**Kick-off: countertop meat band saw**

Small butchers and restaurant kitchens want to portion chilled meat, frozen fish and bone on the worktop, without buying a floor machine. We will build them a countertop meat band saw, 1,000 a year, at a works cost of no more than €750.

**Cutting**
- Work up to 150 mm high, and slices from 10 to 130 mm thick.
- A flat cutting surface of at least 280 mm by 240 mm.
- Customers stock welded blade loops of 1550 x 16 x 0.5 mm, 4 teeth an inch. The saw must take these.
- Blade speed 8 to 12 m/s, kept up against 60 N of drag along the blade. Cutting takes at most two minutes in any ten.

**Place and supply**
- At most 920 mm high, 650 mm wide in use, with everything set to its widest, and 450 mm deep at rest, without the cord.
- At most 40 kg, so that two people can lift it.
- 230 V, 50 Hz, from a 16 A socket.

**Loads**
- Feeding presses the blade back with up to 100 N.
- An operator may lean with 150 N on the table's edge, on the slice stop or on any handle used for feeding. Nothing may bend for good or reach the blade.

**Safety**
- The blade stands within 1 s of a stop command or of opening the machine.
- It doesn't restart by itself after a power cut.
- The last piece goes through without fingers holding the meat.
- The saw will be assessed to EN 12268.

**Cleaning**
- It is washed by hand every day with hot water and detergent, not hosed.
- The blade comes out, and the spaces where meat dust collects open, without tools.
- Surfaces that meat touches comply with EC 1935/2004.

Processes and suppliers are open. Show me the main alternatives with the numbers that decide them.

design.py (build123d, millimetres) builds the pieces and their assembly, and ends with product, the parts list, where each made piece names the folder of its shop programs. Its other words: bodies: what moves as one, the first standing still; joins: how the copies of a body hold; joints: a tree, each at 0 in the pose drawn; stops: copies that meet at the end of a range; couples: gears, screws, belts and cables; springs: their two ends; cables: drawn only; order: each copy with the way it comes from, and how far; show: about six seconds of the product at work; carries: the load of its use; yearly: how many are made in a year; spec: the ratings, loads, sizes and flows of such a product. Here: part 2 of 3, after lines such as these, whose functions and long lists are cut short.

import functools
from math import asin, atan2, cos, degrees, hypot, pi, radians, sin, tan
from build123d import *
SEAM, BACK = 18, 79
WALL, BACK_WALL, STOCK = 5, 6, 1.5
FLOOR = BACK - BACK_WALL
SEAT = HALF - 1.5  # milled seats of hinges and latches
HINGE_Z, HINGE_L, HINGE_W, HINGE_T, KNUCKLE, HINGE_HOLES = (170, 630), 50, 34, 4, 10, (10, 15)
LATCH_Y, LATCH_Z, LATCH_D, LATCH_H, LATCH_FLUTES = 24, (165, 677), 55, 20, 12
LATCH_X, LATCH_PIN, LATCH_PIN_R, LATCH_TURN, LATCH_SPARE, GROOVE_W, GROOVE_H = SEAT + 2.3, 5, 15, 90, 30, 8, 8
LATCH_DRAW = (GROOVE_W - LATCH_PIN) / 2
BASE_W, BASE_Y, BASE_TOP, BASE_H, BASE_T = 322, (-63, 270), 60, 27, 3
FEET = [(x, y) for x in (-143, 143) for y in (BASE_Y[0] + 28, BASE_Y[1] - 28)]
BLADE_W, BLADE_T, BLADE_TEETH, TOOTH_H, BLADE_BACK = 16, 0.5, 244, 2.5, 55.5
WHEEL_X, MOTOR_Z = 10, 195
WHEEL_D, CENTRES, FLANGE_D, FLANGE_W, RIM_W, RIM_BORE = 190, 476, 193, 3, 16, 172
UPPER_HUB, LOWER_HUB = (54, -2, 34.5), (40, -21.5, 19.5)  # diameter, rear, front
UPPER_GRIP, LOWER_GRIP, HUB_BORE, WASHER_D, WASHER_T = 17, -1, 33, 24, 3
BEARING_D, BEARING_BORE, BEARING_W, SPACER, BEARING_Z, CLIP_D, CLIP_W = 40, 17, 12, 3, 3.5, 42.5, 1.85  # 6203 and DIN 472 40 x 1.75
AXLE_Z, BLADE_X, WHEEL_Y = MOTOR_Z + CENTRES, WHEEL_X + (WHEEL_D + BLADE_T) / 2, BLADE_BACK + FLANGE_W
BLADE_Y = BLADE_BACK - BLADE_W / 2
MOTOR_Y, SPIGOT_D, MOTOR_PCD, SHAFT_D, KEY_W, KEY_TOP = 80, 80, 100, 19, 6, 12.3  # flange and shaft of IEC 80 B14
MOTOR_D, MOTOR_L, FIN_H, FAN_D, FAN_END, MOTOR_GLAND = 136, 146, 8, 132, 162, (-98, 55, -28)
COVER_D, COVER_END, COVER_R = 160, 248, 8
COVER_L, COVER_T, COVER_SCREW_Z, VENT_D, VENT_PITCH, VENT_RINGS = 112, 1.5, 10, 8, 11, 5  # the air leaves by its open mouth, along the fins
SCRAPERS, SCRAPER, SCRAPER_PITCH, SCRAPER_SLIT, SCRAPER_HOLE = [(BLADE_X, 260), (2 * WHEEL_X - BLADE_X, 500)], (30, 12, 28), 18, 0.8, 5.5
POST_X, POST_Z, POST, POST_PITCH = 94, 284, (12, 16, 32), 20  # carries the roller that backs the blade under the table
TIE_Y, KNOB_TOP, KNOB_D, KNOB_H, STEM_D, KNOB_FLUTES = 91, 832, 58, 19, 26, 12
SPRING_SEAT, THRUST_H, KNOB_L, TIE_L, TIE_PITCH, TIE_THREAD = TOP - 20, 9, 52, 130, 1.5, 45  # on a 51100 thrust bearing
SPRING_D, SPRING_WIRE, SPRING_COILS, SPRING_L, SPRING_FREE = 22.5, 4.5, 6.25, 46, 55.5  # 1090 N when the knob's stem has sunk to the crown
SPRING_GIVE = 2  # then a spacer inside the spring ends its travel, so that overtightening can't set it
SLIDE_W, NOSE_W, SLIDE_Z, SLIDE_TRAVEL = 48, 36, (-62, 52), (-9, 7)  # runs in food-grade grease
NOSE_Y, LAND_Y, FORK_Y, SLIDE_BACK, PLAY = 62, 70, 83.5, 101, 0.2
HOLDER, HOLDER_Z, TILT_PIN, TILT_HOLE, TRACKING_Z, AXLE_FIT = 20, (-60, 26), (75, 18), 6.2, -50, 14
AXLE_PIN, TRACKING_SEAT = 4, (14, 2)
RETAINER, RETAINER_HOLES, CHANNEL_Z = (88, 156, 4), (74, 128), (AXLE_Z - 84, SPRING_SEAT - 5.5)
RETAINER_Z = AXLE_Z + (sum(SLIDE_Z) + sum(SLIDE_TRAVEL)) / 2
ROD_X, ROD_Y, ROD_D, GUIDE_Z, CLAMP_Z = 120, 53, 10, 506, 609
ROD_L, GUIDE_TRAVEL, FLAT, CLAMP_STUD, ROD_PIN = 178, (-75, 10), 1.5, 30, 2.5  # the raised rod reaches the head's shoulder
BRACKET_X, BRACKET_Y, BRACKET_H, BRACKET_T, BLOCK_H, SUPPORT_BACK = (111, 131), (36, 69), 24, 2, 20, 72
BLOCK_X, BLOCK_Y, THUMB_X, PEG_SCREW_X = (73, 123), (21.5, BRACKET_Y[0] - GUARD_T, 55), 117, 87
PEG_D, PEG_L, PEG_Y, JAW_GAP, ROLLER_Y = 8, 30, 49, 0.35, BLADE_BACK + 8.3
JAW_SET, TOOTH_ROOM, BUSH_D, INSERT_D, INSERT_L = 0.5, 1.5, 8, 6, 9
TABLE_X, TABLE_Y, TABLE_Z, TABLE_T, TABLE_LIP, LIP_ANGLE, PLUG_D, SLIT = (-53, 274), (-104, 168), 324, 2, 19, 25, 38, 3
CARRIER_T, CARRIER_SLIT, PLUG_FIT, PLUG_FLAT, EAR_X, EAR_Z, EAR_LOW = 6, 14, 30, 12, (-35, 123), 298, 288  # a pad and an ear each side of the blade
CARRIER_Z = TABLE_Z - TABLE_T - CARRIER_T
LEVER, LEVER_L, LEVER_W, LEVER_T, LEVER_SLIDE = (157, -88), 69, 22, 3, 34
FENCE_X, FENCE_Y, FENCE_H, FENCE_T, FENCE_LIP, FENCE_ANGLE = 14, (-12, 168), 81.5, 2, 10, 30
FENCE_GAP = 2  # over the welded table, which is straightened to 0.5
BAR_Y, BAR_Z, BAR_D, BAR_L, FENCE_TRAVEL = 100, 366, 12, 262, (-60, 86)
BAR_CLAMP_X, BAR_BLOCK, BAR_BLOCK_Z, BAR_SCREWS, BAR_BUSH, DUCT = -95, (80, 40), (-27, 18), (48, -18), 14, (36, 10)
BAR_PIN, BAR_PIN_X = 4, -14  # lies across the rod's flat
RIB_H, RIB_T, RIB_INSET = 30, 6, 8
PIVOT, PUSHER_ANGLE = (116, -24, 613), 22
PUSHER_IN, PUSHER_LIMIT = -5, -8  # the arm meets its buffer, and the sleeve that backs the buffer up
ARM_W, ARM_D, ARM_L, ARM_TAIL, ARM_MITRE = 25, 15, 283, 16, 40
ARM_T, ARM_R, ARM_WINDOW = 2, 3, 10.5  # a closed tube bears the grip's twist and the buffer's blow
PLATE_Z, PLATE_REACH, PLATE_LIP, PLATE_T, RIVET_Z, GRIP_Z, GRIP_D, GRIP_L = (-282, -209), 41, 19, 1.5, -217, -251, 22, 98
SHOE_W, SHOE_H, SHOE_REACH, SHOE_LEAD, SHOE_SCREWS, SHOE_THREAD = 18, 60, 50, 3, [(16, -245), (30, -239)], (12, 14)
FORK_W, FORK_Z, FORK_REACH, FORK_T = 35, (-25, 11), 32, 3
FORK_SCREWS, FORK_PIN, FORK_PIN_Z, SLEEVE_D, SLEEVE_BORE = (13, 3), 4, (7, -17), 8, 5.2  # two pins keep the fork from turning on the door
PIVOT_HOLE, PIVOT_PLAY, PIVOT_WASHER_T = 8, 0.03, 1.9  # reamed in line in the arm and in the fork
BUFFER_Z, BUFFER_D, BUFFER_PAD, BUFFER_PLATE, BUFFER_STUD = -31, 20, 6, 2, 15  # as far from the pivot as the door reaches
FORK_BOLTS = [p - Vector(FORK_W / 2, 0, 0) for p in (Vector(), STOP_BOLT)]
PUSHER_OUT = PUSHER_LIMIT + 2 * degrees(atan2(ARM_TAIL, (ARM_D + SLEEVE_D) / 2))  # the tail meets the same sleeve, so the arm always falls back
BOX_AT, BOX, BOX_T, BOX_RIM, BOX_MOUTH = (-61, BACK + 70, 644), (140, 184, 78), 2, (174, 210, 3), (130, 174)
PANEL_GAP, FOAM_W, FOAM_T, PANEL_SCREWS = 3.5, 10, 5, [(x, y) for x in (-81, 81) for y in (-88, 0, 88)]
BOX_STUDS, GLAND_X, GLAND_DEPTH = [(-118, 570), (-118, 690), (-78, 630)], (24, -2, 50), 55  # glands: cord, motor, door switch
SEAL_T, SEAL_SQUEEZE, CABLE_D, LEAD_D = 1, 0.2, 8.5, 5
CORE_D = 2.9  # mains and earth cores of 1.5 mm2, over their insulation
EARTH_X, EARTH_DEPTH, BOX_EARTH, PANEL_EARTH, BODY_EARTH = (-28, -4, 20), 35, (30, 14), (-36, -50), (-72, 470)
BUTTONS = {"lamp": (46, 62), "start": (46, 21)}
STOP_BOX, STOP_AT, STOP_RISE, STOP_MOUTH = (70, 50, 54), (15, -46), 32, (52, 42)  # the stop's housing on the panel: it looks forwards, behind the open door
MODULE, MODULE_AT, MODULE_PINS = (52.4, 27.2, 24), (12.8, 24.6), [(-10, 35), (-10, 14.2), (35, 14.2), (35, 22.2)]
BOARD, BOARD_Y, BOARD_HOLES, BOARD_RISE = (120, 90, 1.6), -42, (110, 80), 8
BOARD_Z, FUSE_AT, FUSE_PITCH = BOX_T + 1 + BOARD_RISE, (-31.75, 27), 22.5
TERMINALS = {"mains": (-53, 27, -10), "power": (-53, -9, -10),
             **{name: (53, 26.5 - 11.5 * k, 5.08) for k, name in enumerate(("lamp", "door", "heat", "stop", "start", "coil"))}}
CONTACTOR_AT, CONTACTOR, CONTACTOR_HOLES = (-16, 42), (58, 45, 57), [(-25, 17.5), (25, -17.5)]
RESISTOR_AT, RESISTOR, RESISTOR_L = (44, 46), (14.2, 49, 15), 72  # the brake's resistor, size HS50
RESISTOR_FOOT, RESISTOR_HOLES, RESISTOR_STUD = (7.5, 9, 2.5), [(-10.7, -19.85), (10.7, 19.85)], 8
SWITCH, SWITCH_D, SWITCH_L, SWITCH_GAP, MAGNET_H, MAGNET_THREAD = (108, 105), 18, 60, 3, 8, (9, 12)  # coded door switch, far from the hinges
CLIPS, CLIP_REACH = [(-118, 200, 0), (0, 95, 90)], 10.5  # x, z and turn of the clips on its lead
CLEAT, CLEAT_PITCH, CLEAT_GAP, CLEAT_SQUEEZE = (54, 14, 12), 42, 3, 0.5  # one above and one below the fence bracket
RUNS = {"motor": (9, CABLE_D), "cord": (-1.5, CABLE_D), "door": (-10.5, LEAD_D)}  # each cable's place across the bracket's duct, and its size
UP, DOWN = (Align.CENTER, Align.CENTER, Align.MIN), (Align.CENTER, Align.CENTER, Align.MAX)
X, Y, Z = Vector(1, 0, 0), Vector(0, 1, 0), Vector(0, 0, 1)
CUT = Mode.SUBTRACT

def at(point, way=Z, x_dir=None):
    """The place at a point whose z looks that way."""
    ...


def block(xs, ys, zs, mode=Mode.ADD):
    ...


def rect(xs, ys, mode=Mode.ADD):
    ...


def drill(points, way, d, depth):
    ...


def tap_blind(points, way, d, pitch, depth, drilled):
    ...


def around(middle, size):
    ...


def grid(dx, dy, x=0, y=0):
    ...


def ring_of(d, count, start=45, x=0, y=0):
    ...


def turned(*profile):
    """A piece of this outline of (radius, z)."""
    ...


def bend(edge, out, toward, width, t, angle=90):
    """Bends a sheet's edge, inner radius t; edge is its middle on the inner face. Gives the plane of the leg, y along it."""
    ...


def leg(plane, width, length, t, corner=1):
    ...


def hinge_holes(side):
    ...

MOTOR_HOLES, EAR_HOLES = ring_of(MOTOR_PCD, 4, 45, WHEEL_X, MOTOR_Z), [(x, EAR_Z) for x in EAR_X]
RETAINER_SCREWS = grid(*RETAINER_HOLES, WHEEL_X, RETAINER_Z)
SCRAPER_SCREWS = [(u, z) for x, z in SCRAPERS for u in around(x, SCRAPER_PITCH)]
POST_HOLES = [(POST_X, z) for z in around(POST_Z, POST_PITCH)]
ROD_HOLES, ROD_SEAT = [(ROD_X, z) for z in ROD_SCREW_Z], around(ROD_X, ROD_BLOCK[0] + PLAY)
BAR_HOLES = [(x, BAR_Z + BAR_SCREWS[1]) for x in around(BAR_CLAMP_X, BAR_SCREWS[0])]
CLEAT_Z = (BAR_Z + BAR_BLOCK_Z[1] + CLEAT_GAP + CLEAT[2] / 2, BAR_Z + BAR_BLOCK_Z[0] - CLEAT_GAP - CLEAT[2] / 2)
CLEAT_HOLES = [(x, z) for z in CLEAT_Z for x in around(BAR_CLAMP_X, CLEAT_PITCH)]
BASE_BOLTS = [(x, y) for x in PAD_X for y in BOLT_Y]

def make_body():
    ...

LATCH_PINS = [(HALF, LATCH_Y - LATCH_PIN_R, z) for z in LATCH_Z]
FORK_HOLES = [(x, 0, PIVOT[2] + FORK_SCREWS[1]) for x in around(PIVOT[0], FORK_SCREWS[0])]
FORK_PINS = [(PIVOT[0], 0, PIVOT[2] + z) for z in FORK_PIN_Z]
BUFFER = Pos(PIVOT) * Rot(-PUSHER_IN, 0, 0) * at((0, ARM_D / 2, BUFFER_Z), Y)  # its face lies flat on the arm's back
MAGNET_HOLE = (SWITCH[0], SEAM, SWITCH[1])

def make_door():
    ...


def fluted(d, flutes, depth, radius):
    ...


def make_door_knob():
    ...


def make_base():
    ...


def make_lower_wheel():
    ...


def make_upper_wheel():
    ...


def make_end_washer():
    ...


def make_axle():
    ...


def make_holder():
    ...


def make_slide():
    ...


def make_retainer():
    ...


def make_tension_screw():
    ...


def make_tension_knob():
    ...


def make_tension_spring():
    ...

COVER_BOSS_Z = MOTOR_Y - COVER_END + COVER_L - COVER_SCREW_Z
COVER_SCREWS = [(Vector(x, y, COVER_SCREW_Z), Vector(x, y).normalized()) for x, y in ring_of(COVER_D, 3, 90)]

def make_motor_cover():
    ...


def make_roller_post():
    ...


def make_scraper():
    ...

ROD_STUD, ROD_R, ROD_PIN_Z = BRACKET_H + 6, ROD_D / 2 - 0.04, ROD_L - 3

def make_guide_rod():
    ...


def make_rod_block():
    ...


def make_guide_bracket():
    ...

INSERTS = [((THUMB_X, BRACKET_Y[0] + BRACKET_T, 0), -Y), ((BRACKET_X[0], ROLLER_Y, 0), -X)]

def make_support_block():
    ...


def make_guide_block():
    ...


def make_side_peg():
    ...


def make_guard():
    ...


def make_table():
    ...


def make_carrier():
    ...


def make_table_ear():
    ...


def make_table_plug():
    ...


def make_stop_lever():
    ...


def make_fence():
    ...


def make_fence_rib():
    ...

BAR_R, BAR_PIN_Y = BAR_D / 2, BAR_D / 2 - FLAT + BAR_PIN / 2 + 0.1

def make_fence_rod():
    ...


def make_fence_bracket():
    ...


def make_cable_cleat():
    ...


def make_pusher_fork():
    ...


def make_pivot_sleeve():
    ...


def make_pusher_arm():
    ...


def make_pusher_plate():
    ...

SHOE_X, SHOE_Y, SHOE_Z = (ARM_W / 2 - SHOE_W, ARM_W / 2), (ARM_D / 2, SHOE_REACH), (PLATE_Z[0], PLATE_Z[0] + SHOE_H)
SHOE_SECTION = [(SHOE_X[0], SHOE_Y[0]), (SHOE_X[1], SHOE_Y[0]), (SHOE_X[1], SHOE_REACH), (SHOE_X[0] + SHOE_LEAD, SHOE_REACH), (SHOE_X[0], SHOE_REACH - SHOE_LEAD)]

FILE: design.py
def make_pusher_shoe():
    with BuildPart() as shoe:  # passes 5 mm beside the blade, and takes the last piece past the teeth
        with BuildSketch(Plane.XY.offset(SHOE_Z[0])):
            Polygon(*SHOE_SECTION, align=None)
        extrude(amount=SHOE_H)
        tap_blind([(ARM_W / 2, *p) for p in SHOE_SCREWS], -X, 4, 0.7, *SHOE_THREAD)
    return shoe.part

GRIP_THREAD = (20, 24)
GRIP = [(GRIP_D / 2, 0), (GRIP_D / 2, 6), (GRIP_D / 2 - 1.5, 8), (GRIP_D / 2 - 1.5, 14), (GRIP_D / 2, 26), (GRIP_D / 2, GRIP_L - 2), (GRIP_D / 2 - 2, GRIP_L)]


def make_grip():
    with BuildPart() as grip:
        add(turned((0, 0), *GRIP, (0, GRIP_L)))
        tap_blind([(0, 0, 0)], Z, 6, 1, *GRIP_THREAD)
    return grip.part


# ---------------------------------------------------------------- controls
def make_control_box(size=BOX):
    (w, d, h), t = size, BOX_T
    with BuildPart() as box:
        Box(w - 4 * t, d, t, align=UP)
        for s in (-1, 1):
            leg(bend((s * (w / 2 - 2 * t), 0, t), s * X, Z, d, t), d, h - 2 * t, t, 0)
    return box.part


def make_box_end(size=BOX):
    (w, _, h), t = size, BOX_T
    with BuildPart() as end:
        with BuildSketch() as outline:
            rect(around(0, w - 2 * t), (t, h))
            fillet(outline.vertices().group_by(Axis.Y)[0], t)
        extrude(amount=t)
    return end.part


def make_gland_plate():
    with BuildPart() as plate:
        add(make_box_end())
        drill([(-x, GLAND_DEPTH, 0) for x in GLAND_X], Z, 16.2, BOX_T)
    return plate.part


def rim_blank():
    with BuildPart() as rim:
        with BuildSketch():
            RectangleRounded(*BOX_RIM[:2], 8)
            RectangleRounded(*BOX_MOUTH, 3, mode=CUT)
        extrude(amount=BOX_RIM[2])
    return rim.part


def make_box_rim():
    with BuildPart() as rim:
        add(rim_blank())
        drill([(*p, 0) for p in PANEL_SCREWS], Z, 4, BOX_RIM[2])
    return rim.part


def make_control_panel():
    with BuildPart() as panel:
        with BuildSketch():
            RectangleRounded(*BOX_RIM[:2], 8)
        extrude(amount=BOX_T)
        drill([(*p, 0) for p in PANEL_SCREWS], Z, 4.5, BOX_T)
        drill([(*p, 0) for p in BUTTONS.values()], Z, 22.3, BOX_T)
        block(around(STOP_AT[0], STOP_MOUTH[0]), around(STOP_AT[1], STOP_MOUTH[1]), (0, BOX_T), CUT)  # the way into the stop's housing
    return panel.part


def make_stop_housing():
    with BuildPart() as housing:
        add(make_control_box(STOP_BOX))
        drill([(STOP_BOX[0] / 2, 0, STOP_BOX[2] - STOP_RISE)], -X, 22.3, BOX_T)
    return housing.part


def make_housing_end():
    return make_box_end(STOP_BOX)


def make_board():
    with BuildPart() as board:
        Box(*BOARD, align=UP)
        drill([(*p, 0) for p in grid(*BOARD_HOLES)], Z, 3.2, BOARD[2])
        drill([(*p, 0) for p in MODULE_PINS], Z, 1.5, BOARD[2])
        drill([(*FUSE_AT, 0)], Z, 2.7, BOARD[2])
    return board.part


# ---------------------------------------------------------------- bought parts
def sleeve(outer, bore, length):
    return turned((bore / 2, 0), (outer / 2, 0), (outer / 2, length), (bore / 2, length))


def hexagon(flats, height, z=0, mode=Mode.ADD):
    extrude(Plane.XY.offset(z) * Face(Wire.make_polygon(ring_of(flats / cos(pi / 6), 6, 0))), height, mode=mode)


def screw(kind, d, length):
    head, high = {"socket": {4: (7, 4), 5: (8.5, 5), 6: (10, 6)}, "button": {3: (5.6, 2.4), 4: (7.6, 2.2), 5: (9.5, 2.75), 6: (10.5, 3.3)},
                  "hex": {6: (10, 4), 8: (13, 5.3), 10: (16, 6.4)}, "set": {d: (d, 0)}}[kind][d]
    with BuildPart() as bolt:
        Cylinder(d / 2, length, align=DOWN)
        if kind == "hex":
            hexagon(head, high)
        else:
            if high:
                add(turned((0, 0), (head / 2, 0), (head / 2, high * (0.2 if kind == "button" else 0.9)), (head * (0.25 if kind == "button" else 0.45), high), (0, high)))
            hexagon(d / 2, -d / 3, high, CUT)
    return bolt.part


def nut(d, flats, height, dome=0):
    with BuildPart() as piece:
        hexagon(flats, height)
        if dome:
            with Locations((0, 0, height)):
                Cylinder(0.475 * flats, dome - height, align=UP)
            fillet(piece.edges().sort_by(Axis.Z)[-1], 0.47 * flats)
        Cylinder(d / 2, 0.6 * dome or height, align=UP, mode=CUT)
    return piece.part


def lock_nut(d, flats, height, collar):
    with BuildPart() as piece:
        add(nut(d, flats, height))
        add(sleeve(0.94 * flats, d, collar))
    return piece.part


def make_hinge_screw():
    with BuildPart() as bolt:
        add(turned((0, -12), (2, -12), (2, -2.48), (4.48, 0), (0, 0)))
        hexagon(2.5, -1.5, 0, CUT)
    return bolt.part


def make_plate_rivet():
    grip = ARM_T + PLATE_T
    return turned((0, -grip - 4), (2.2, -grip - 4), (2.9, -grip - 1.6), (2.9, -grip), (2, -grip), (2, 0), (4.2, 0), (4.2, 0.6), (1.2, 1.7), (0, 1.7))


def make_buffer_stud():
    top = BUFFER_PLATE + BUFFER_STUD
    return turned((0, 0), (BUFFER_D / 2, 0), (BUFFER_D / 2, BUFFER_PLATE), (3, BUFFER_PLATE), (3, top), (0, top))


def weld_stud(d, flange, length):
    return turned((0, 0), (flange / 2, 0), (flange / 2, 1), (d / 2, 1), (d / 2, length), (0, length))


def make_foot():
    high = BASE_TOP - BASE_T
    with BuildPart() as foot:
        add(turned((0, 0), (24, 0), (24, 4), (21, 7), (12, 10), (10, high), (4.75, high), (4.75, high - 2), (4, high - 2), (4, high - 23), (0, high - 23)))
        extrude(fluted(50, 7, 4, 12), high, mode=Mode.INTERSECT)
    return foot.part

def make_blade():
    r, straight = (WHEEL_D + BLADE_T) / 2, CENTRES
    with BuildPart() as blade:
        with BuildSketch():
            with Locations((0, straight / 2)):
                SlotCenterToCenter(straight, WHEEL_D + 2 * BLADE_T, rotation=90)
                SlotCenterToCenter(straight, WHEEL_D, rotation=90, mode=CUT)
        extrude(amount=BLADE_W)
        line = Wire([Edge.make_line((r, straight), (r, 0)), Edge.make_three_point_arc((r, 0), (0, -r), (-r, 0)),
                     Edge.make_line((-r, 0), (-r, straight)), Edge.make_three_point_arc((-r, straight), (0, straight + r), (r, straight))])
        pitch = line.length / BLADE_TEETH
        gullet = Solid.extrude(Face(Wire.make_polygon([(0.1 - pitch / 2, -1, BLADE_W), (0.6 - pitch / 2, -1, BLADE_W - TOOTH_H), (pitch / 2 - 0.1, -1, BLADE_W)])), 2 * Y)
        with Locations(*[at(line @ (k / BLADE_TEETH), Z, line % (k / BLADE_TEETH)) for k in range(BLADE_TEETH)]):
            add(gullet, mode=CUT)
    return blade.part

def make_motor():
    r, (x, y, z) = MOTOR_D / 2, MOTOR_GLAND
    with BuildPart() as motor:
        add(turned((25, 0), (25, 3), (SPIGOT_D / 2, 3), (SPIGOT_D / 2, 0), (60, 0), (60, -10), (r, -14), (r, 6 - MOTOR_L), (r - 6, -MOTOR_L), (12.6, -MOTOR_L), (12.6, 0)))
        with Locations((0, 0, -16)), PolarLocations(r, 24):
            Box(2 * FIN_H, 3, MOTOR_L - 24, align=DOWN)
        with BuildSketch(Plane.XY.offset(COVER_BOSS_Z)):  # bosses for the cover
            with PolarLocations(r + 5, 3, 90):
                Rectangle(14, 10)
            Circle(COVER_D / 2 - COVER_T, mode=Mode.INTERSECT)
        extrude(amount=6, both=True)
        with Locations(*[at((*p, COVER_BOSS_Z), -Vector(p).normalized(), Z) for p in ring_of(COVER_D - 2 * COVER_T, 3, 90)]):
            Cylinder(2, 9, align=UP, mode=CUT)
        block((x - 14, -60), (-y, y), around(z, 48))  # terminal box, with the run capacitor and a gland
        with Locations(at(MOTOR_GLAND, Y)):
            add(sleeve(19, CABLE_D, 18))
        drill([(*p, 0) for p in ring_of(MOTOR_PCD, 4)], -Z, 6, 12)
    return motor.part


def make_motor_shaft():
    with BuildPart() as shaft:
        add(turned((0, -FAN_END), (12.5, -FAN_END), (12.5, -MOTOR_L - 5), (FAN_D / 2, -MOTOR_L - 5), (FAN_D / 2, -MOTOR_L - 3), (12.5, -MOTOR_L - 3),
                   (12.5, 0), (SHAFT_D / 2, 0), (SHAFT_D / 2, 40), (3, 40), (3, 24), (0, 24)))
        with Locations((0, 0, -FAN_END)), PolarLocations(FAN_D / 2 - 23, 9):  # the fan's blades
            Box(44, 2, FAN_END - MOTOR_L - 4, align=UP)
        block((5, KEY_TOP - 0.3), around(0, KEY_W), (5, 35))
    return shaft.part


def make_circlip():
    with BuildPart() as clip:
        add(sleeve(CLIP_D, CLIP_D - 7.8, 1.75))
        block(around(0, 7), (-30, 0), (0, 2), CUT)
    return clip.part


def hinge_leaf(side):
    """Three knuckles and the pin on the fixed leaf, two knuckles on the other."""
    with BuildPart() as leaf:
        block((side * (KNUCKLE / 2 + 0.2), side * HINGE_W / 2), around(0, HINGE_L), (0, HINGE_T))
        for k in (-2, 0, 2) if side > 0 else (-1, 1):
            block((0, side * KNUCKLE), around(k * HINGE_L / 5, HINGE_L / 5 - 0.1), (0, HINGE_T))
            with Locations(at((0, k * HINGE_L / 5, KNUCKLE / 2), Y)):
                Cylinder(KNUCKLE / 2, HINGE_L / 5 - 0.1)
        with Locations(at((0, 0, KNUCKLE / 2), Y)):
            Cylinder(2.5 if side > 0 else 2.53, HINGE_L - 1, mode=Mode.ADD if side > 0 else CUT)
        with Locations(*[(side * HINGE_HOLES[0], s * HINGE_HOLES[1], HINGE_T) for s in (-1, 1)]):
            CounterSinkHole(2.25, 4.48, counter_sink_angle=90)
    return leaf.part


def make_shoulder_screw():
    with BuildPart() as bolt:
        add(turned((0, -9.5), (2.5, -9.5), (2.5, 0), (3, 0), (3, 16), (5, 16), (5, 20.5), (0, 20.5)))
        hexagon(3, -2.4, 20.5, CUT)
    return bolt.part


def knob_with_stud(d, high, hub, thread, stud, flutes):
    with BuildPart() as knob:
        with Locations((0, 0, hub)):
            add(turned((0, 0), (d / 2 - 1.5, 0), (d / 2, 1.5), (d / 2, high - hub - 1.5), (d / 2 - 1.5, high - hub), (0, high - hub)))
        extrude(fluted(d + 0.1, flutes, d / 30, d / 10), high, mode=Mode.INTERSECT)
        Cylinder(d / 4, hub + 1, align=UP)
        Cylinder(thread / 2, stud, align=DOWN)
    return knob.part


def make_contactor():
    w, d, h = CONTACTOR
    with BuildPart() as contactor:
        Box(w, d, 40, align=UP)
        Box(30, d, h, align=UP)
        for x, y in CONTACTOR_HOLES:
            block(around(x, 11), around(y, 11), (4, 40), CUT)
        drill([(*p, 0) for p in CONTACTOR_HOLES], Z, 5.6, 4)
    return contactor.part


def make_brake_resistor():
    with BuildPart() as resistor:
        Box(*RESISTOR, align=UP)
        with Locations(at((0, 0, RESISTOR[2] / 2), Y)):
            Cylinder(1.5, RESISTOR_L)
        with Locations(*RESISTOR_HOLES):
            Box(*RESISTOR_FOOT, align=UP)
        drill([(*p, 0) for p in RESISTOR_HOLES], Z, 3.2, RESISTOR_FOOT[2])
    return resistor.part


def make_lead_clip():
    t = 1.2
    with BuildPart() as clip:
        with Locations(at((0, 0, LEAD_D / 2 + t), Y)):
            Cylinder(LEAD_D / 2 + t, 10)
        block((0, CLIP_REACH + 5), around(0, 10), (0, 2 * t))
        drill([(0, -5, LEAD_D / 2 + t)], Y, LEAD_D, 10)
        drill([(CLIP_REACH, 0, 0)], Z, 4.4, 2 * t)
    return clip.part


def make_keeper_nut():
    with BuildPart() as piece:
        add(nut(5, 8, 5))
        add(sleeve(11.8, 5, 1))
    return piece.part


def barrel(collar, high, deep, bore=0):
    """The body of a lamp or button for a 22.3 mm hole."""
    with BuildPart() as body:
        add(turned((0, -deep), (11, -deep), (11, 0), (collar / 2, 0), (collar / 2, high - 1), (collar / 2 - 1, high), (0, high)))
        if bore:
            drill([(0, 0, 1)], Z, bore, high)
    return body.part


def contacts(width, length, top, x, deep):
    """The coupling that clips on a button's barrel, and its contact block."""
    with BuildPart() as unit:
        block(around(0, width), around(0, length), (-top - 6, -top))
        block(around(x, 9.6), around(0, 38), (-deep, -top - 6))
    return unit.part


def make_gland(cable):
    with BuildPart() as gland:
        add(turned((0, -7), (8, -7), (8, 6.5), (9.1, 6.5), (9.1, 18), (6.2, 23), (0, 23)))
        hexagon(19, 4.5, SEAL_T)
        hexagon(19, 8, 6.5)
        Hole(cable / 2)  # tightened on its cable
    return gland.part


def seal(outer, bore):
    """A rubber ring at its free thickness, pressed into the wall that it lies on."""
    return sleeve(outer, bore, SEAL_T + SEAL_SQUEEZE).moved(Pos(0, 0, -SEAL_SQUEEZE))


def make_power_module():
    with BuildPart() as module:
        with Locations(MODULE_AT):
            Box(*MODULE, align=UP)
        with Locations(*MODULE_PINS):
            Cylinder(0.5, 3.5, align=DOWN)
    return module.part


def make_gasket():
    with BuildPart() as gasket:
        Box(*(v + 2 + 2 * FOAM_W for v in BOX_MOUTH), FOAM_T, align=DOWN)
        Box(*(v + 2 for v in BOX_MOUTH), FOAM_T, align=DOWN, mode=CUT)
    return gasket.part


def make_ring_terminal():
    with BuildPart() as terminal:
        Cylinder(6, 0.8, align=UP)
        block((0, 12), around(0, 3.4), (0, 0.8))
        with Locations(at((11, 0, 2.45), X)):
            Cylinder(2.45, 10.5, align=UP)
        Hole(3.2)
    return terminal.part


def make_mains_plug():
    with BuildPart() as plug:
        add(turned((0, 0), (18.4, 0), (18.4, 17.5), (19.75, 17.5), (19.75, 21.5), (10, 38), (6, 62), (0, 62)))
        with Locations((-9.5, 0), (9.5, 0)):
            Cylinder(2.4, 19, align=DOWN)
    return plug.part


# ---------------------------------------------------------------- places
ON_BASE = at((0, sum(BASE_Y) / 2, BASE_TOP), -Z, -X)
LOWER, UPPER, MOTOR = (at((WHEEL_X, y, z), -Y) for y, z in ((WHEEL_Y, MOTOR_Z), (WHEEL_Y, AXLE_Z), (MOTOR_Y, MOTOR_Z)))
COVER = at((WHEEL_X, COVER_END - COVER_L, MOTOR_Z), Y, -X)
SLIDE, GUIDE, TIE = Pos(WHEEL_X, 0, AXLE_Z), Pos(0, 0, GUIDE_Z), Pos(WHEEL_X, TIE_Y, SPRING_SEAT)
TENSION_KNOB, FORK = Pos(WHEEL_X, TIE_Y, KNOB_TOP - KNOB_L), Pos(PIVOT)
ARM = FORK * Rot(-PUSHER_ANGLE, 0, 0)
HINGES = [at((-SEAT, SEAM, z), -X) for z in HINGE_Z]
LATCHES = [at((LATCH_X, LATCH_Y, z), X) for z in LATCH_Z]
IN_BOX = at(BOX_AT, -X, -Y)
BOX_TOP = IN_BOX * Pos(0, 0, BOX[2])
PANEL = BOX_TOP * Pos(0, 0, BOX_RIM[2] + PANEL_GAP)
ON_BOARD = IN_BOX * Pos(0, BOARD_Y, BOARD_Z)
STOP_HOUSING = PANEL * at((*STOP_AT, BOX_T + STOP_BOX[2]), -Z)
BUTTON = {**{name: PANEL * Pos(*p, BOX_T + SEAL_T) for name, p in BUTTONS.items()},
          "stop": STOP_HOUSING * at((STOP_BOX[0] / 2 + SEAL_T, 0, STOP_BOX[2] - STOP_RISE), X, Z)}
GLANDS = [IN_BOX * at((x, -BOX[1] / 2, GLAND_DEPTH), -Y) for x in GLAND_X]
ON_FLOOR, ON_RESISTOR = (IN_BOX * Pos(*p, BOX_T) for p in (CONTACTOR_AT, RESISTOR_AT))
EARTH_STUDS = [*[IN_BOX * at((x, BOX[1] / 2 - BOX_T, EARTH_DEPTH), -Y, Z) for x in EARTH_X],
               IN_BOX * at((BOX_EARTH[0], -BOX[1] / 2, BOX_EARTH[1]), -Y), PANEL * at((*PANEL_EARTH, 0), -Z)]
EARTHS = [p * Pos(0, 0, 1.6) for p in EARTH_STUDS] + [at((BODY_EARTH[0], BACK, BODY_EARTH[1]), Y, Z)]
MAGNET = at(MAGNET_HOLE, Y)
SENSOR = MAGNET * Pos(0, 0, MAGNET_H + SWITCH_GAP)
ON_CLIPS = [at((x, BACK, z), Y) * Rot(0, 0, turn) for x, z, turn in CLIPS]
MAINS_PLUG = at((-30, BASE_Y[1] + 30, 19.75), -X)
GUIDE_CLAMP = at((ROD_X, ROD_Y + ROD_D / 2 - FLAT + CLAMP_STUD, CLAMP_Z), Y)
FENCE_CLAMP = at((BAR_CLAMP_X, BAR_Y + BAR_R - FLAT + CLAMP_STUD, BAR_Z), Y)
ROLLERS = [GUIDE * at((BRACKET_X[0] - 3, ROLLER_Y, 0), -X), at((POST_X + POST[0] / 2 + 3, ROLLER_Y, POST_Z), X)]
KEEPER = at((LEVER[0] - LEVER_L, LEVER[1], TABLE_Z - TABLE_T), -Z)


def on_wall(holes, y, way=-Y):
    return [at((x, y, z), way) for x, z in holes]


if __name__ == "__main__":
    m6x16, m4x8, hinge_screw = screw("socket", 6, 16), screw("button", 4, 8), make_hinge_screw()
    lock5, lock6, dome5, lock_washer = lock_nut(5, 8, 4.7, 6.2), lock_nut(6, 10, 5.2, 7), nut(5, 8, 4, 10), sleeve(9.9, 6.1, 1.6)
    short_stud, end_washer, clamp_knob = weld_stud(6, 7.5, 12), make_end_washer(), knob_with_stud(36, 22, 10, 6, CLAMP_STUD, 12)
    foot, knob, scraper, ear, ring_terminal = make_foot(), make_door_knob(), make_scraper(), make_table_ear(), make_ring_terminal()
    fixed_leaf, door_leaf = hinge_leaf(1), hinge_leaf(-1)
    board_posts = [IN_BOX * Pos(*p, BOX_T) for p in grid(*BOARD_HOLES, 0, BOARD_Y)]
    bush = turned((6.04, 1), (10, 1), (10, 0), (BAR_BUSH / 2, 0), (BAR_BUSH / 2, -11), (6.04, -11))
    in_arm = ARM * at((ARM_W / 2 - ARM_T, 0, GRIP_Z), -X)
    bearings = [UPPER * Pos(0, 0, BEARING_Z + k * (BEARING_W + SPACER)) for k in (0, 1)]
    assembly = Compound(children=[
        ON_BASE * make_base(),  # Base-1
        *[at((*p, BASE_TOP - BASE_T), -Z) * weld_stud(8, 9, 20) for p in FEET],  # Foot stud
        *[Pos(*p) * foot for p in FEET],  # Foot
        Location() * make_body(),  # Body-1
        *[at((*p, BASE_TOP - BASE_T), -Z) * screw("hex", 8, 16) for p in BASE_BOLTS],  # Base bolt
        MOTOR * make_motor(),  # Motor-1
        MOTOR * make_motor_shaft(),  # Motor shaft-1
        *[p * m6x16 for p in on_wall(MOTOR_HOLES, FLOOR)],  # Motor screw
        COVER * make_motor_cover(),  # Motor cover-1
        *[COVER * at(p, out, Z) * sleeve(8, 4.3, 0.5) for p, out in COVER_SCREWS],  # Cover washer
        *[COVER * at(p + out * 0.5, out, Z) * m4x8 for p, out in COVER_SCREWS],  # Cover screw
        LOWER * make_lower_wheel(),  # Lower wheel-1
        UPPER * make_upper_wheel(),  # Upper wheel-1
        *[p * sleeve(BEARING_D, 24.6, BEARING_W) for p in bearings],  # Bearing outer ring
        *[p * sleeve(24.4, BEARING_BORE, BEARING_W) for p in bearings],  # Bearing inner ring
        bearings[0] * Pos(0, 0, BEARING_W) * sleeve(39.9, 34, SPACER),  # Outer spacer-1
        bearings[0] * Pos(0, 0, BEARING_W) * sleeve(24, 17.1, SPACER),  # Inner spacer-1
        UPPER * Pos(0, 0, BEARING_Z - 1.75) * make_circlip(),  # Circlip-1
        *[p * end_washer for p in (LOWER * Pos(0, 0, LOWER_HUB[2]), bearings[1] * Pos(0, 0, BEARING_W))],  # End washer
        *[p * Pos(0, 0, WASHER_T) * m6x16 for p in (LOWER * Pos(0, 0, LOWER_HUB[2]), bearings[1] * Pos(0, 0, BEARING_W))],  # Wheel screw
        SLIDE * at((0, NOSE_Y, 0), -Y) * make_axle(),  # Axle-1
        SLIDE * make_holder(),  # Wheel holder-1
        SLIDE * at((-HOLDER / 2, NOSE_Y + HOLDER / 2, 0), X) * sleeve(AXLE_PIN, 2.4, HOLDER),  # Axle pin-1
        SLIDE * make_slide(),  # Slide-1
        SLIDE * at((-20, *TILT_PIN), X) * sleeve(6, 3.6, 40),  # Tilt pin-1
        SLIDE * at((0, FORK_Y + TRACKING_SEAT[1] - 30, TRACKING_Z), -Y) * screw("set", 6, 30),  # Tracking screw-1
        SLIDE * at((0, NOSE_Y, TRACKING_Z), -Y) * nut(6, 10, 5.2),  # Lock nut-1
        at((WHEEL_X, LAND_Y, RETAINER_Z), -Y) * make_retainer(),  # Retainer-1
        *[p * screw("button", 5, 12) for p in on_wall(RETAINER_SCREWS, LAND_Y - RETAINER[2])],  # Retainer screw
        TIE * sleeve(24, 11, 3.2),  # Thrust housing washer-1
        TIE * Pos(0, 0, 3.2) * sleeve(23.8, 10.05, THRUST_H - 3.2),  # Thrust shaft washer-1
        TIE * Pos(0, 0, THRUST_H) * make_tension_spring(),  # Tension spring-1
        TIE * Pos(0, 0, THRUST_H) * sleeve(13, 10.5, SPRING_L - SPRING_GIVE),  # Spring spacer-1
        TIE * Pos(0, 0, THRUST_H + SPRING_L) * sleeve(20, 10.5, 2),  # Spring washer-1
        TENSION_KNOB * make_tension_screw(),  # Tension screw-1
        TENSION_KNOB * make_tension_knob(),  # Tension knob-1
        LOWER * Pos(0, 0, FLANGE_W) * make_blade(),  # Blade-1
        *[p * scraper for p in on_wall(SCRAPERS, FLOOR)],  # Scraper
        *[p * sleeve(9, 4.3, 0.8) for p in on_wall(SCRAPER_SCREWS, FLOOR - SCRAPER[2])],  # Scraper washer
        *[p * screw("socket", 4, 35) for p in on_wall(SCRAPER_SCREWS, FLOOR - SCRAPER[2] - 0.8)],  # Scraper screw
        Pos(ROD_X) * make_rod_block(),  # Rod block-1
        *[p * screw("button", 5, 20) for p in on_wall(ROD_HOLES, BACK, Y)],  # Block screw
        GUIDE * Pos(ROD_X, ROD_Y, BRACKET_H / 2) * make_guide_rod(),  # Guide rod-1
        GUIDE * at((ROD_X, ROD_Y - 7, BRACKET_H / 2 + ROD_PIN_Z), Y) * sleeve(ROD_PIN, 1.5, 14),  # Guide pin-1
        GUIDE * make_guide_bracket(),  # Guide bracket-1
        GUIDE * make_support_block(),  # Support block-1
        GUIDE * Pos(ROD_X, ROD_Y, -BLOCK_H / 2) * sleeve(BUSH_D, 6.2, BLOCK_H),  # Guide bush-1

        *[GUIDE * at(p, way) * sleeve(INSERT_D, 5, -INSERT_L) for p, way in INSERTS],  # Insert
        GUIDE * at((ROD_X, ROD_Y, -BRACKET_H / 2), -Z) * nut(6, 10, 4.8, 12),  # Guide nut-1
        Pos(POST_X, FLOOR, POST_Z) * make_roller_post(),  # Roller post-1
        *[p * screw("button", 5, 16) for p in on_wall(POST_HOLES, BACK, Y)],  # Post screw
        *[p * Pos(0, 0, -3) * sleeve(8, 5.2, 3) for p in ROLLERS],  # Roller spacer
        *[p * sleeve(8.5, 5, 5) for p in ROLLERS],  # Roller inner ring
        *[p * sleeve(16, 8.7, 5) for p in ROLLERS],  # Roller outer ring
        *[p * Pos(0, 0, 5) * screw("socket", 5, 16) for p in ROLLERS],  # Roller screw
        GUIDE * make_guide_block(),  # Guide block-1
        GUIDE * at((BLADE_X - JAW_GAP, PEG_Y, 0), -X) * make_side_peg(),  # Side peg-1
        GUIDE * at((PEG_SCREW_X, PEG_Y - PEG_D / 2 - 20, 0), -Y) * screw("set", 4, 20),  # Peg screw-1
        GUIDE * make_guard(),  # Guard-1

        GUIDE * at((THUMB_X, BLOCK_Y[0], 0), -Y) * knob_with_stud(18, 10, 3, 5, 25, 16),  # Thumb knob-1
        *[p * clamp_knob for p in (GUIDE_CLAMP, FENCE_CLAMP)],  # Clamp knob
        Pos(0, 0, CARRIER_Z) * make_carrier(),  # Table carrier-1
        Pos(0, 0, TABLE_Z) * make_table(),  # Table-1
        *[p * ear for p in on_wall(EAR_HOLES, BACK + CARRIER_T)],  # Table ear
        *[p * screw("hex", 8, 20) for p in on_wall(EAR_HOLES, BACK + CARRIER_T, Y)],  # Table bolt
        Pos(BLADE_X, BLADE_Y, TABLE_Z) * make_table_plug(),  # Table plug-1
        at((*LEVER, TABLE_Z - TABLE_T), -Z) * short_stud,  # Lever stud-1
        KEEPER * weld_stud(5, 6.5, 8),  # Keeper stud-1
        KEEPER * Pos(0, 0, LEVER_T + 0.1) * make_keeper_nut(),  # Keeper nut-1
        at((*LEVER, TABLE_Z - TABLE_T), -Z) * make_stop_lever(),  # Stop lever-1
        at((*LEVER, TABLE_Z - TABLE_T - LEVER_T), -Z) * turned((3, 0), (6, 0), (6, 6), (8, 6), (8, 13), (3, 13)),  # Thumb nut-1
        Pos(FENCE_X, 0, TABLE_Z + FENCE_GAP) * make_fence(),  # Fence-1
        at((FENCE_X - FENCE_T - RIB_T, BAR_Y, BAR_Z), X) * make_fence_rib(),  # Fence rib-1
        Pos(FENCE_X - FENCE_T, BAR_Y, BAR_Z) * make_fence_rod(),  # Fence rod-1
        Pos(BAR_CLAMP_X, BACK, BAR_Z) * make_fence_bracket(),  # Fence bracket-1
        *[at((BAR_CLAMP_X + s * BAR_BLOCK[0] / 2, BAR_Y, BAR_Z), s * X) * bush for s in (-1, 1)],  # Fence bush
        Pos(BAR_CLAMP_X + BAR_PIN_X, BAR_Y + BAR_PIN_Y, BAR_Z - 15) * sleeve(BAR_PIN, 2.4, 30),  # Fence pin-1
        *[p * screw("hex", 6, 55) for p in on_wall(BAR_HOLES, FLOOR)],  # Bracket screw
        *[p * turned((3, 0), (6.5, 0), (6.5, 8), (10, 8), (10, 16), (3, 16)) for p in on_wall(BAR_HOLES, BACK + BAR_BLOCK[1], Y)],  # Bracket nut
        Location() * make_door(),  # Door-1
        *[p * fixed_leaf for p in HINGES],  # Hinge fixed leaf
        *[p * door_leaf for p in HINGES],  # Hinge door leaf
        *[Pos(-HINGE_T) * at(p, -X) * hinge_screw for p in hinge_holes(1)],  # Hinge screw
        *[Pos(-HINGE_T) * at(p, -X) * hinge_screw for p in hinge_holes(-1)],  # Door screw
        *[Pos(-12) * at(p, X) * sleeve(LATCH_PIN, 3, 20) for p in LATCH_PINS],  # Latch pin
        *[p * knob for p in LATCHES],  # Door knob
        *[at((SEAT, LATCH_Y, z), X) * sleeve(12, 6.4, 1.6) for z in LATCH_Z],  # Nylon washer
        *[at((SEAT + 1.6, LATCH_Y, z), X) * sleeve(12, 6.4, 0.8) for z in LATCH_Z],  # Wave spring
        *[at((SEAT, LATCH_Y, z), X) * make_shoulder_screw() for z in LATCH_Z],  # Latch screw
        FORK * make_pusher_fork(),  # Pusher fork-1
        *[Pos(0, -FORK_T) * at(p, -Y) * screw("button", 5, 16) for p in FORK_HOLES],  # Fork screw
        *[Pos(0, WALL) * at(p, Y) * lock5 for p in FORK_HOLES],  # Fork nut
        *[Pos(0, -FORK_T) * at(p, Y) * sleeve(FORK_PIN, 2.4, FORK_T + WALL) for p in FORK_PINS],  # Fork pin
        BUFFER * sleeve(BUFFER_D, 0, BUFFER_PAD),  # Buffer pad-1
        BUFFER * Pos(0, 0, BUFFER_PAD) * make_buffer_stud(),  # Buffer stud-1
        FORK * at(FORK_BOLTS[0], X) * make_pivot_sleeve(),  # Pivot sleeve-1
        FORK * at(FORK_BOLTS[1] + X * FORK_T, X) * sleeve(SLEEVE_D, SLEEVE_BORE, FORK_W - 2 * FORK_T),  # Fork sleeve-1
        *[FORK * at(p, -X) * screw("button", 5, 40) for p in FORK_BOLTS],  # Fork bolt
        FORK * at(FORK_BOLTS[0] + X * FORK_W, X) * sleeve(10, 5.3, 1),  # Fork washer-1
        *[FORK * at(p + X * (FORK_W + washer), X) * dome5 for p, washer in zip(FORK_BOLTS, (1, 0))],  # Dome nut
        *[FORK * at(side * (FORK_W / 2 - FORK_T), -side) * sleeve(ARM_D, 8.2, PIVOT_WASHER_T) for side in (-X, X)],  # Pivot washer
        ARM * make_pusher_arm(),  # Pusher arm-1
        ARM * Pos(ARM_W / 2) * make_pusher_plate(),  # Pusher plate-1
        ARM * at((ARM_W / 2 + PLATE_T, 0, GRIP_Z), X) * make_grip(),  # Grip-1
        in_arm * lock_washer,  # Grip washer-1
        in_arm * Pos(0, 0, 1.6) * screw("socket", 6, 20),  # Grip bolt-1
        ARM * at((ARM_W / 2 + PLATE_T, 0, RIVET_Z), X) * make_plate_rivet(),  # Plate rivet-1
        ARM * make_pusher_shoe(),  # Pusher shoe-1
        *[ARM * at((ARM_W / 2 + PLATE_T, *p), X) * screw("button", 4, 12) for p in SHOE_SCREWS],  # Shoe screw
        SENSOR * sleeve(SWITCH_D, 0, SWITCH_L),  # Door switch-1
        *[at((SWITCH[0], y, SWITCH[1]), Y) * nut(SWITCH_D, 24, 4) for y in (FLOOR - 4, BACK)],  # Switch nut
        MAGNET * turned((2.25, 0), (10, 0), (10, MAGNET_H), (4.2, MAGNET_H), (4.2, MAGNET_H - 3), (2.25, MAGNET_H - 3)),  # Door magnet-1
        MAGNET * Pos(0, 0, MAGNET_H - 3) * screw("button", 4, 12),  # Magnet screw-1
        *[p * make_lead_clip() for p in ON_CLIPS],  # Lead clip
        *[p * Pos(CLIP_REACH, 0, 2.4) * m4x8 for p in ON_CLIPS],  # Clip screw
        *[Pos(BAR_CLAMP_X, BACK, z) * make_cable_cleat() for z in CLEAT_Z],  # Cable cleat
        *[p * screw("button", 4, 20) for p in on_wall(CLEAT_HOLES, BACK + CLEAT[1], Y)],  # Cleat screw
        IN_BOX * make_control_box(),  # Control box-1
        IN_BOX * at((0, BOX[1] / 2, 0), -Y) * make_box_end(),  # Box end-1
        IN_BOX * at((0, -BOX[1] / 2, 0), Y, -X) * make_gland_plate(),  # Gland plate-1
        BOX_TOP * make_box_rim(),  # Box rim-1
        *[p * weld_stud(6, 7.5, 16) for p in on_wall(BOX_STUDS, BACK)],  # Box stud
        *[p * sleeve(12, 6.4, 1.6) for p in on_wall(BOX_STUDS, FLOOR)],  # Box washer
        *[p * lock6 for p in on_wall(BOX_STUDS, FLOOR - 1.6)],  # Box nut
        ON_BOARD * make_board(),  # Control board-1
        ON_BOARD * Pos(0, 0, BOARD[2]) * make_power_module(),  # Power module-1
        *[p * weld_stud(3, 4.5, 16) for p in board_posts],  # Board stud
        *[p * Pos(0, 0, 1) * sleeve(6, 3.2, BOARD_RISE) for p in board_posts],  # Board spacer
        *[p * Pos(0, 0, 1 + BOARD_RISE + BOARD[2]) * lock_nut(3, 5.5, 2.4, 4) for p in board_posts],  # Board nut
        *[p * make_gland(CABLE_D) for p in GLANDS[:2]],  # Cable gland
        GLANDS[2] * make_gland(LEAD_D),  # Lead gland-1
        *[p * seal(19, 16.2) for p in GLANDS],  # Gland seal
        *[p * Pos(0, 0, -BOX_T - 5) * nut(16, 22, 5) for p in GLANDS],  # Gland nut
        ON_FLOOR * make_contactor(),  # Contactor-1
        *[ON_FLOOR * Pos(*p) * weld_stud(4, 5.5, 10) for p in CONTACTOR_HOLES],  # Contactor stud
        *[ON_FLOOR * Pos(*p, 4) * lock_nut(4, 7, 3.2, 5) for p in CONTACTOR_HOLES],  # Contactor nut
        ON_RESISTOR * make_brake_resistor(),  # Brake resistor-1
        *[ON_RESISTOR * Pos(*p) * sleeve(3, 0, RESISTOR_STUD) for p in RESISTOR_HOLES],  # Resistor stud
        *[ON_RESISTOR * Pos(*p, RESISTOR_FOOT[2]) * lock_nut(3, 5.5, 2.4, 4) for p in RESISTOR_HOLES],  # Resistor nut
        *[p * short_stud for p in EARTH_STUDS],  # Earth stud
        *[p * sleeve(16, 8.4, 1.6) for p in EARTH_STUDS],  # Stud washer
        *[p * ring_terminal for p in EARTHS],  # Earth terminal
        *[p * Pos(0, 0, 0.8) * lock6 for p in EARTHS[:5]],  # Earth nut
        EARTHS[5] * Pos(0, 0, 0.8) * lock_washer,  # Earth washer-1
        EARTHS[5] * Pos(0, 0, 2.4) * screw("button", 6, 12),  # Earth screw-1
        PANEL * make_control_panel(),  # Control panel-1
        STOP_HOUSING * make_stop_housing(),  # Stop housing-1
        *[STOP_HOUSING * at((0, s * STOP_BOX[1] / 2, 0), -s * Y, s * X) * make_housing_end() for s in (1, -1)],  # Housing end
        PANEL * make_gasket(),  # Panel gasket-1
        *[PANEL * Pos(*p, BOX_T) * screw("button", 4, 10) for p in PANEL_SCREWS],  # Panel screw
        *[PANEL * Pos(*p) * sleeve(8, 4.3, -PANEL_GAP) for p in PANEL_SCREWS],  # Panel spacer
        BUTTON["lamp"] * barrel(29, 11, 43),  # Power lamp-1
        BUTTON["start"] * barrel(29.5, 11, 18, 22.8),  # Start button-1
        BUTTON["start"] * Pos(0, 0, 5) * sleeve(22.5, 0, 6),  # Start cap-1
        BUTTON["start"] * contacts(30, 40, 18, -10, 52),  # Start contacts-1
        BUTTON["stop"] * barrel(29.5, 11, 13, 18.3),  # Stop button-1
        BUTTON["stop"] * turned((0, 6), (9, 6), (9, 20), (20, 20), (20, 29), (16, 35), (9, 39), (0, 39)),  # Stop head-1
        BUTTON["stop"] * contacts(29.5, 29.5, 13, 0, 47),  # Stop contacts-1
        *[p * Pos(0, 0, -SEAL_T) * seal(28, 22) for p in BUTTON.values()],  # Button seal
        *[p * Pos(0, 0, -SEAL_T - BOX_T - 5) * sleeve(29, 22, 5) for p in BUTTON.values()],  # Button nut
        MAINS_PLUG * make_mains_plug(),  # Mains plug-1
    ])


def made(name, material, finish, **more):
    return {name: {"folder": name.lower().replace(" ", "_"), "material": material, "finish": finish, **more}}


def bought(what, *names, **more):
    return {name: {"bought": what, **more} for name in names}


def stainless(what, *names):
    return bought(what, *names, material="stainless steel 304", finish="stainless steel")


def thread(male, d, pitch, z0, z1, x=0, y=0):
    return {"male": male, "d": d, "pitch": pitch, "from": [x, y, z0], "to": [x, y, z1]}


def copies(name, count):
    return [f"{name}-{k + 1}" for k in range(count)]


def put(names, way=None, travel=60, **more):
    return {"put": [names] if isinstance(names, str) else names, **({"from": way, "travel": travel} if way is not None else {}), **more}


def group(name, *steps):
    return {"group": name, "steps": list(steps)}


def spot(place, *point):
    return (place * Pos(*point)).position if point else place.position


def joint(name, kind, on, point, axis, span=None, **more):
    return {"name": name, "type": kind, "on": on, "moves": name, "at": point, "axis": axis, **({"range": span} if span else {}), **more}


def stops(name, span, *pair):
    return [{"joint": name, "at": end, "between": pair} for end in span]


def threadlocked(name, count, into):
    return [[copy, into.format(k + 1), "glue"] for k, copy in enumerate(copies(name, count))]


def wire(colour, *points, d=CORE_D):
    return {"d": d, "finish": f"{colour} plastic", "through": [[*(body or ["frame"]), p, way] for p, way, *body in points]}


def earth(k, sign=-1):
    return spot(EARTHS[k], 20, 0, 2.45), sign * Plane(EARTHS[k]).x_dir


def to_earth(k, sign=1):
    """A wire's way over the contactor to a stud in the box's end."""
    return ((earth(k)[0] - (X + Z) * 14, Z * sign), earth(k, -sign))[::sign]


def terminal(name, pin, sign=1):
    """A wire's way down the board's edge and into a terminal."""
    x, y, pitch = TERMINALS[name]
    place, out = spot(ON_BOARD, x, y + pin * pitch, BOARD[2] + 4), -Y if x > 0 else Y
    return ((place + out * 10 - X * 22, X * sign), (place, -out * sign))[::sign]


def pole(k, side, sign=1):
    """A terminal of the contactor: 0 and 3 are its open poles, 1 and 2 its closed ones, 4 the coil."""
    return spot(ON_FLOOR, 14 * side, 9 * k - 18, 45), Y * side * sign


def to_resistor(end):
    """A wire's way down beside the contactor to one end of the brake's resistor."""
    return (spot(ON_RESISTOR, -21, 28 * end, 28), X + Z * end / 2), (spot(ON_RESISTOR, 0, end * (RESISTOR_L / 2 - 1.5), RESISTOR[2] / 2), -Y)


def down(name):
    """A cable's way down the back of the column, through both cleats and the duct between them."""
    x, d = RUNS[name]
    return [((BAR_CLAMP_X + x, BACK + (d - CLEAT_SQUEEZE) / 2, z + s * CLEAT[2] / 2), -Z) for z, s in zip(CLEAT_Z, (1, -1))]


def tab(name, side):
    return spot(BUTTON[name], *{"lamp": (6 * side, 0, -42), "start": (-10, 14 * side, -51), "stop": (3.8, 14 * side, -42)}[name]), X

# meat touches the column and its dust lies in the chambers: one stoved epoxy powder, declared for food contact to EC 1935/2004, inside and out
PAINT, STEEL, BLACK = "#888b90 food-grade epoxy powder paint", "stainless steel", "black plastic"
CAST, SHEET, BAR, POM, ALLOY = "aluminium A356", "stainless steel 304", "stainless steel 303", "acetal (POM)", "aluminium 6061-T6"
MOTOR_NAME = ("built-in single-phase induction motor 152 x 162, B14 flange 120, shaft 19 x 40 with lip seal, 0.6 kW S3 25%, 900 rpm, 230 V, "
              "with fan, self-resetting thermal cut-out on leads of its own, and run capacitor in an IP55 terminal box")
SENSOR_NAME = "coded magnetic safety switch M18 x 1 x 60 with nuts, two reed contacts in series, 24 V 0.4 A, IP69K, potted lead"
BUFFER_NAME = "stop buffer 20 x 8, polyurethane 80 Shore A, 1300 N/mm, bonded to a stainless plate with a stud M6 x 15"
THRUST = "stainless thrust ball bearing 51100, 10 x 24 x 9"
LAMP, START, STOP = ("signal lamp 22 mm, LED, 24 V AC/DC, white, screw terminals", "push button for a 22 mm hole, flush, momentary, one NO contact block",
                     "emergency stop for a 22 mm hole, 40 mm mushroom head, twist to release, one NC contact block")
GLAND = "nylon cable gland M16 x 1.5 with sealing ring and locknut, grips 4.5 to 10 mm, IP68"
RUBBER = {"material": "rubber EPDM", "finish": "black rubber"}
STAINLESS = {"material": SHEET, "finish": STEEL}
NYLON = {"material": "PA6", "finish": BLACK}
OUTSIDE, INSIDE = ([spot(p, 0, 0, z) for p in GLANDS] for z in (23, -7))
CORD, MOTOR_LEAD, DOOR_LEAD = ((p, Z) for p in INSIDE)
TO_MOTOR = [(INSIDE[1], -Z), (OUTSIDE[1], -Z), *down("motor"), *[(spot(MOTOR * Pos(MOTOR_GLAND), 0, y, 0), -Z) for y in (18, 0)]]
PUSHER_SWING = (PUSHER_IN - PUSHER_ANGLE, PUSHER_OUT - PUSHER_ANGLE)
LATCH_SWING = (0, LATCH_TURN + degrees(asin(LATCH_DRAW / LATCH_PIN_R)))

GUIDE_TURNS, FENCE_TURNS = LAND_Y - ROD_Y - ROD_D / 2 + FLAT, BACK + BAR_BLOCK[1] - BAR_Y - BAR_R + FLAT
ON_STUD = "Stud washer", "Earth terminal", "Earth nut"
LATCHES_OPEN = {"lower latch": LATCH_TURN, "upper latch": LATCH_TURN}

product = {
    "name": "Meat and bone band saw",
    "yearly": 1000,
    "pieces": {
        **made("Body", CAST, PAINT), **made("Door", CAST, PAINT), **made("Motor cover", "aluminium 5052-H32", PAINT),
        **made("Lower wheel", CAST, "aluminium"), **made("Upper wheel", CAST, "aluminium"), **made("Door knob", ALLOY, "aluminium"),
        **made("Base", SHEET, STEEL), **made("Table", SHEET, STEEL), **made("Table carrier", SHEET, STEEL), **made("Table ear", SHEET, STEEL),
        **made("Stop lever", SHEET, STEEL), **made("Table plug", POM, "white plastic"), **made("End washer", SHEET, STEEL),
        **made("Axle", BAR, STEEL), **made("Wheel holder", BAR, STEEL), **made("Retainer", SHEET, STEEL), **made("Roller post", BAR, STEEL),
        **made("Slide", BAR, STEEL, threads=[thread(False, 10, TIE_PITCH, SLIDE_Z[1], SLIDE_Z[1] - TIE_THREAD, 0, TIE_Y)]),
        **made("Tension spring", "spring steel", "zinc steel"), **made("Tension knob", "PA6-GF30", BLACK), **made("Scraper", POM, "white plastic"),
        **made("Guide rod", BAR, STEEL), **made("Guide bracket", SHEET, STEEL), **made("Support block", POM, "white plastic"),
        **made("Guide block", POM, BLACK), **made("Side peg", POM, BLACK), **made("Guard", SHEET, STEEL),
        **made("Fence", SHEET, STEEL), **made("Fence rib", SHEET, STEEL), **made("Fence rod", SHEET, STEEL), **made("Fence bracket", ALLOY, "aluminium"),
        **made("Pusher fork", SHEET, STEEL), **made("Pusher arm", SHEET, STEEL), **made("Pusher plate", SHEET, STEEL), **made("Grip", POM, BLACK),
        **made("Pusher shoe", POM, "white plastic"), **made("Gland plate", SHEET, STEEL), **made("Box end", SHEET, STEEL), **made("Box rim", SHEET, STEEL),
        **made("Control box", SHEET, STEEL), **made("Control panel", SHEET, STEEL), **made("Control board", "FR4", "green"),
        **made("Stop housing", SHEET, STEEL), **made("Housing end", SHEET, STEEL),
        **made("Pivot sleeve", "phosphor bronze", "bronze"), **made("Cable cleat", POM, BLACK), **made("Rod block", ALLOY, "aluminium"),
        **bought(BUFFER_NAME, "Buffer pad", material="TPU", finish="black rubber"),
        **bought(BUFFER_NAME, "Buffer stud", **STAINLESS, threads=[thread(True, 6, 1, BUFFER_PLATE, BUFFER_PLATE + BUFFER_STUD)]),
        **bought("band saw blade 1550 x 16 x 0.5, 4 teeth an inch, hardened", "Blade", material="stainless steel 420", finish=STEEL, flexible=True),
        **bought(MOTOR_NAME, "Motor", material="aluminium", finish="grey paint", grams=10000, threads=[
            *[thread(False, 6, 1, 0, -12, *p) for p in ring_of(MOTOR_PCD, 4)],
            *[{"male": False, "d": 4, "pitch": 0.7, "from": [*a, COVER_BOSS_Z], "to": [*b, COVER_BOSS_Z]}
              for a, b in zip(*(ring_of(COVER_D - 2 * (COVER_T + depth), 3, 90) for depth in (0, 9)))]]),
        **bought(MOTOR_NAME, "Motor shaft", material="steel C45", finish="steel", grams=900, threads=[thread(False, 6, 1, 40, 24)]),
        **bought("sealed ball bearing 6203-2RS, 17 x 40 x 12", "Bearing outer ring", "Bearing inner ring", material="stainless steel 420", finish=STEEL),
        **bought("sealed ball bearing 625-2RS, 5 x 16 x 5", "Roller outer ring", "Roller inner ring", material="stainless steel 420", finish=STEEL),
        **stainless("spacer ring 34 x 40 x 3", "Outer spacer"), **stainless("spacer ring 17 x 24 x 3", "Inner spacer"),
        **bought(THRUST, "Thrust housing washer", "Thrust shaft washer", material="stainless steel 420", finish=STEEL),  # balls go with the shaft washer
        **bought("acetal washer 15 x 8.2 x 1.9", "Pivot washer", material=POM, finish=BLACK),
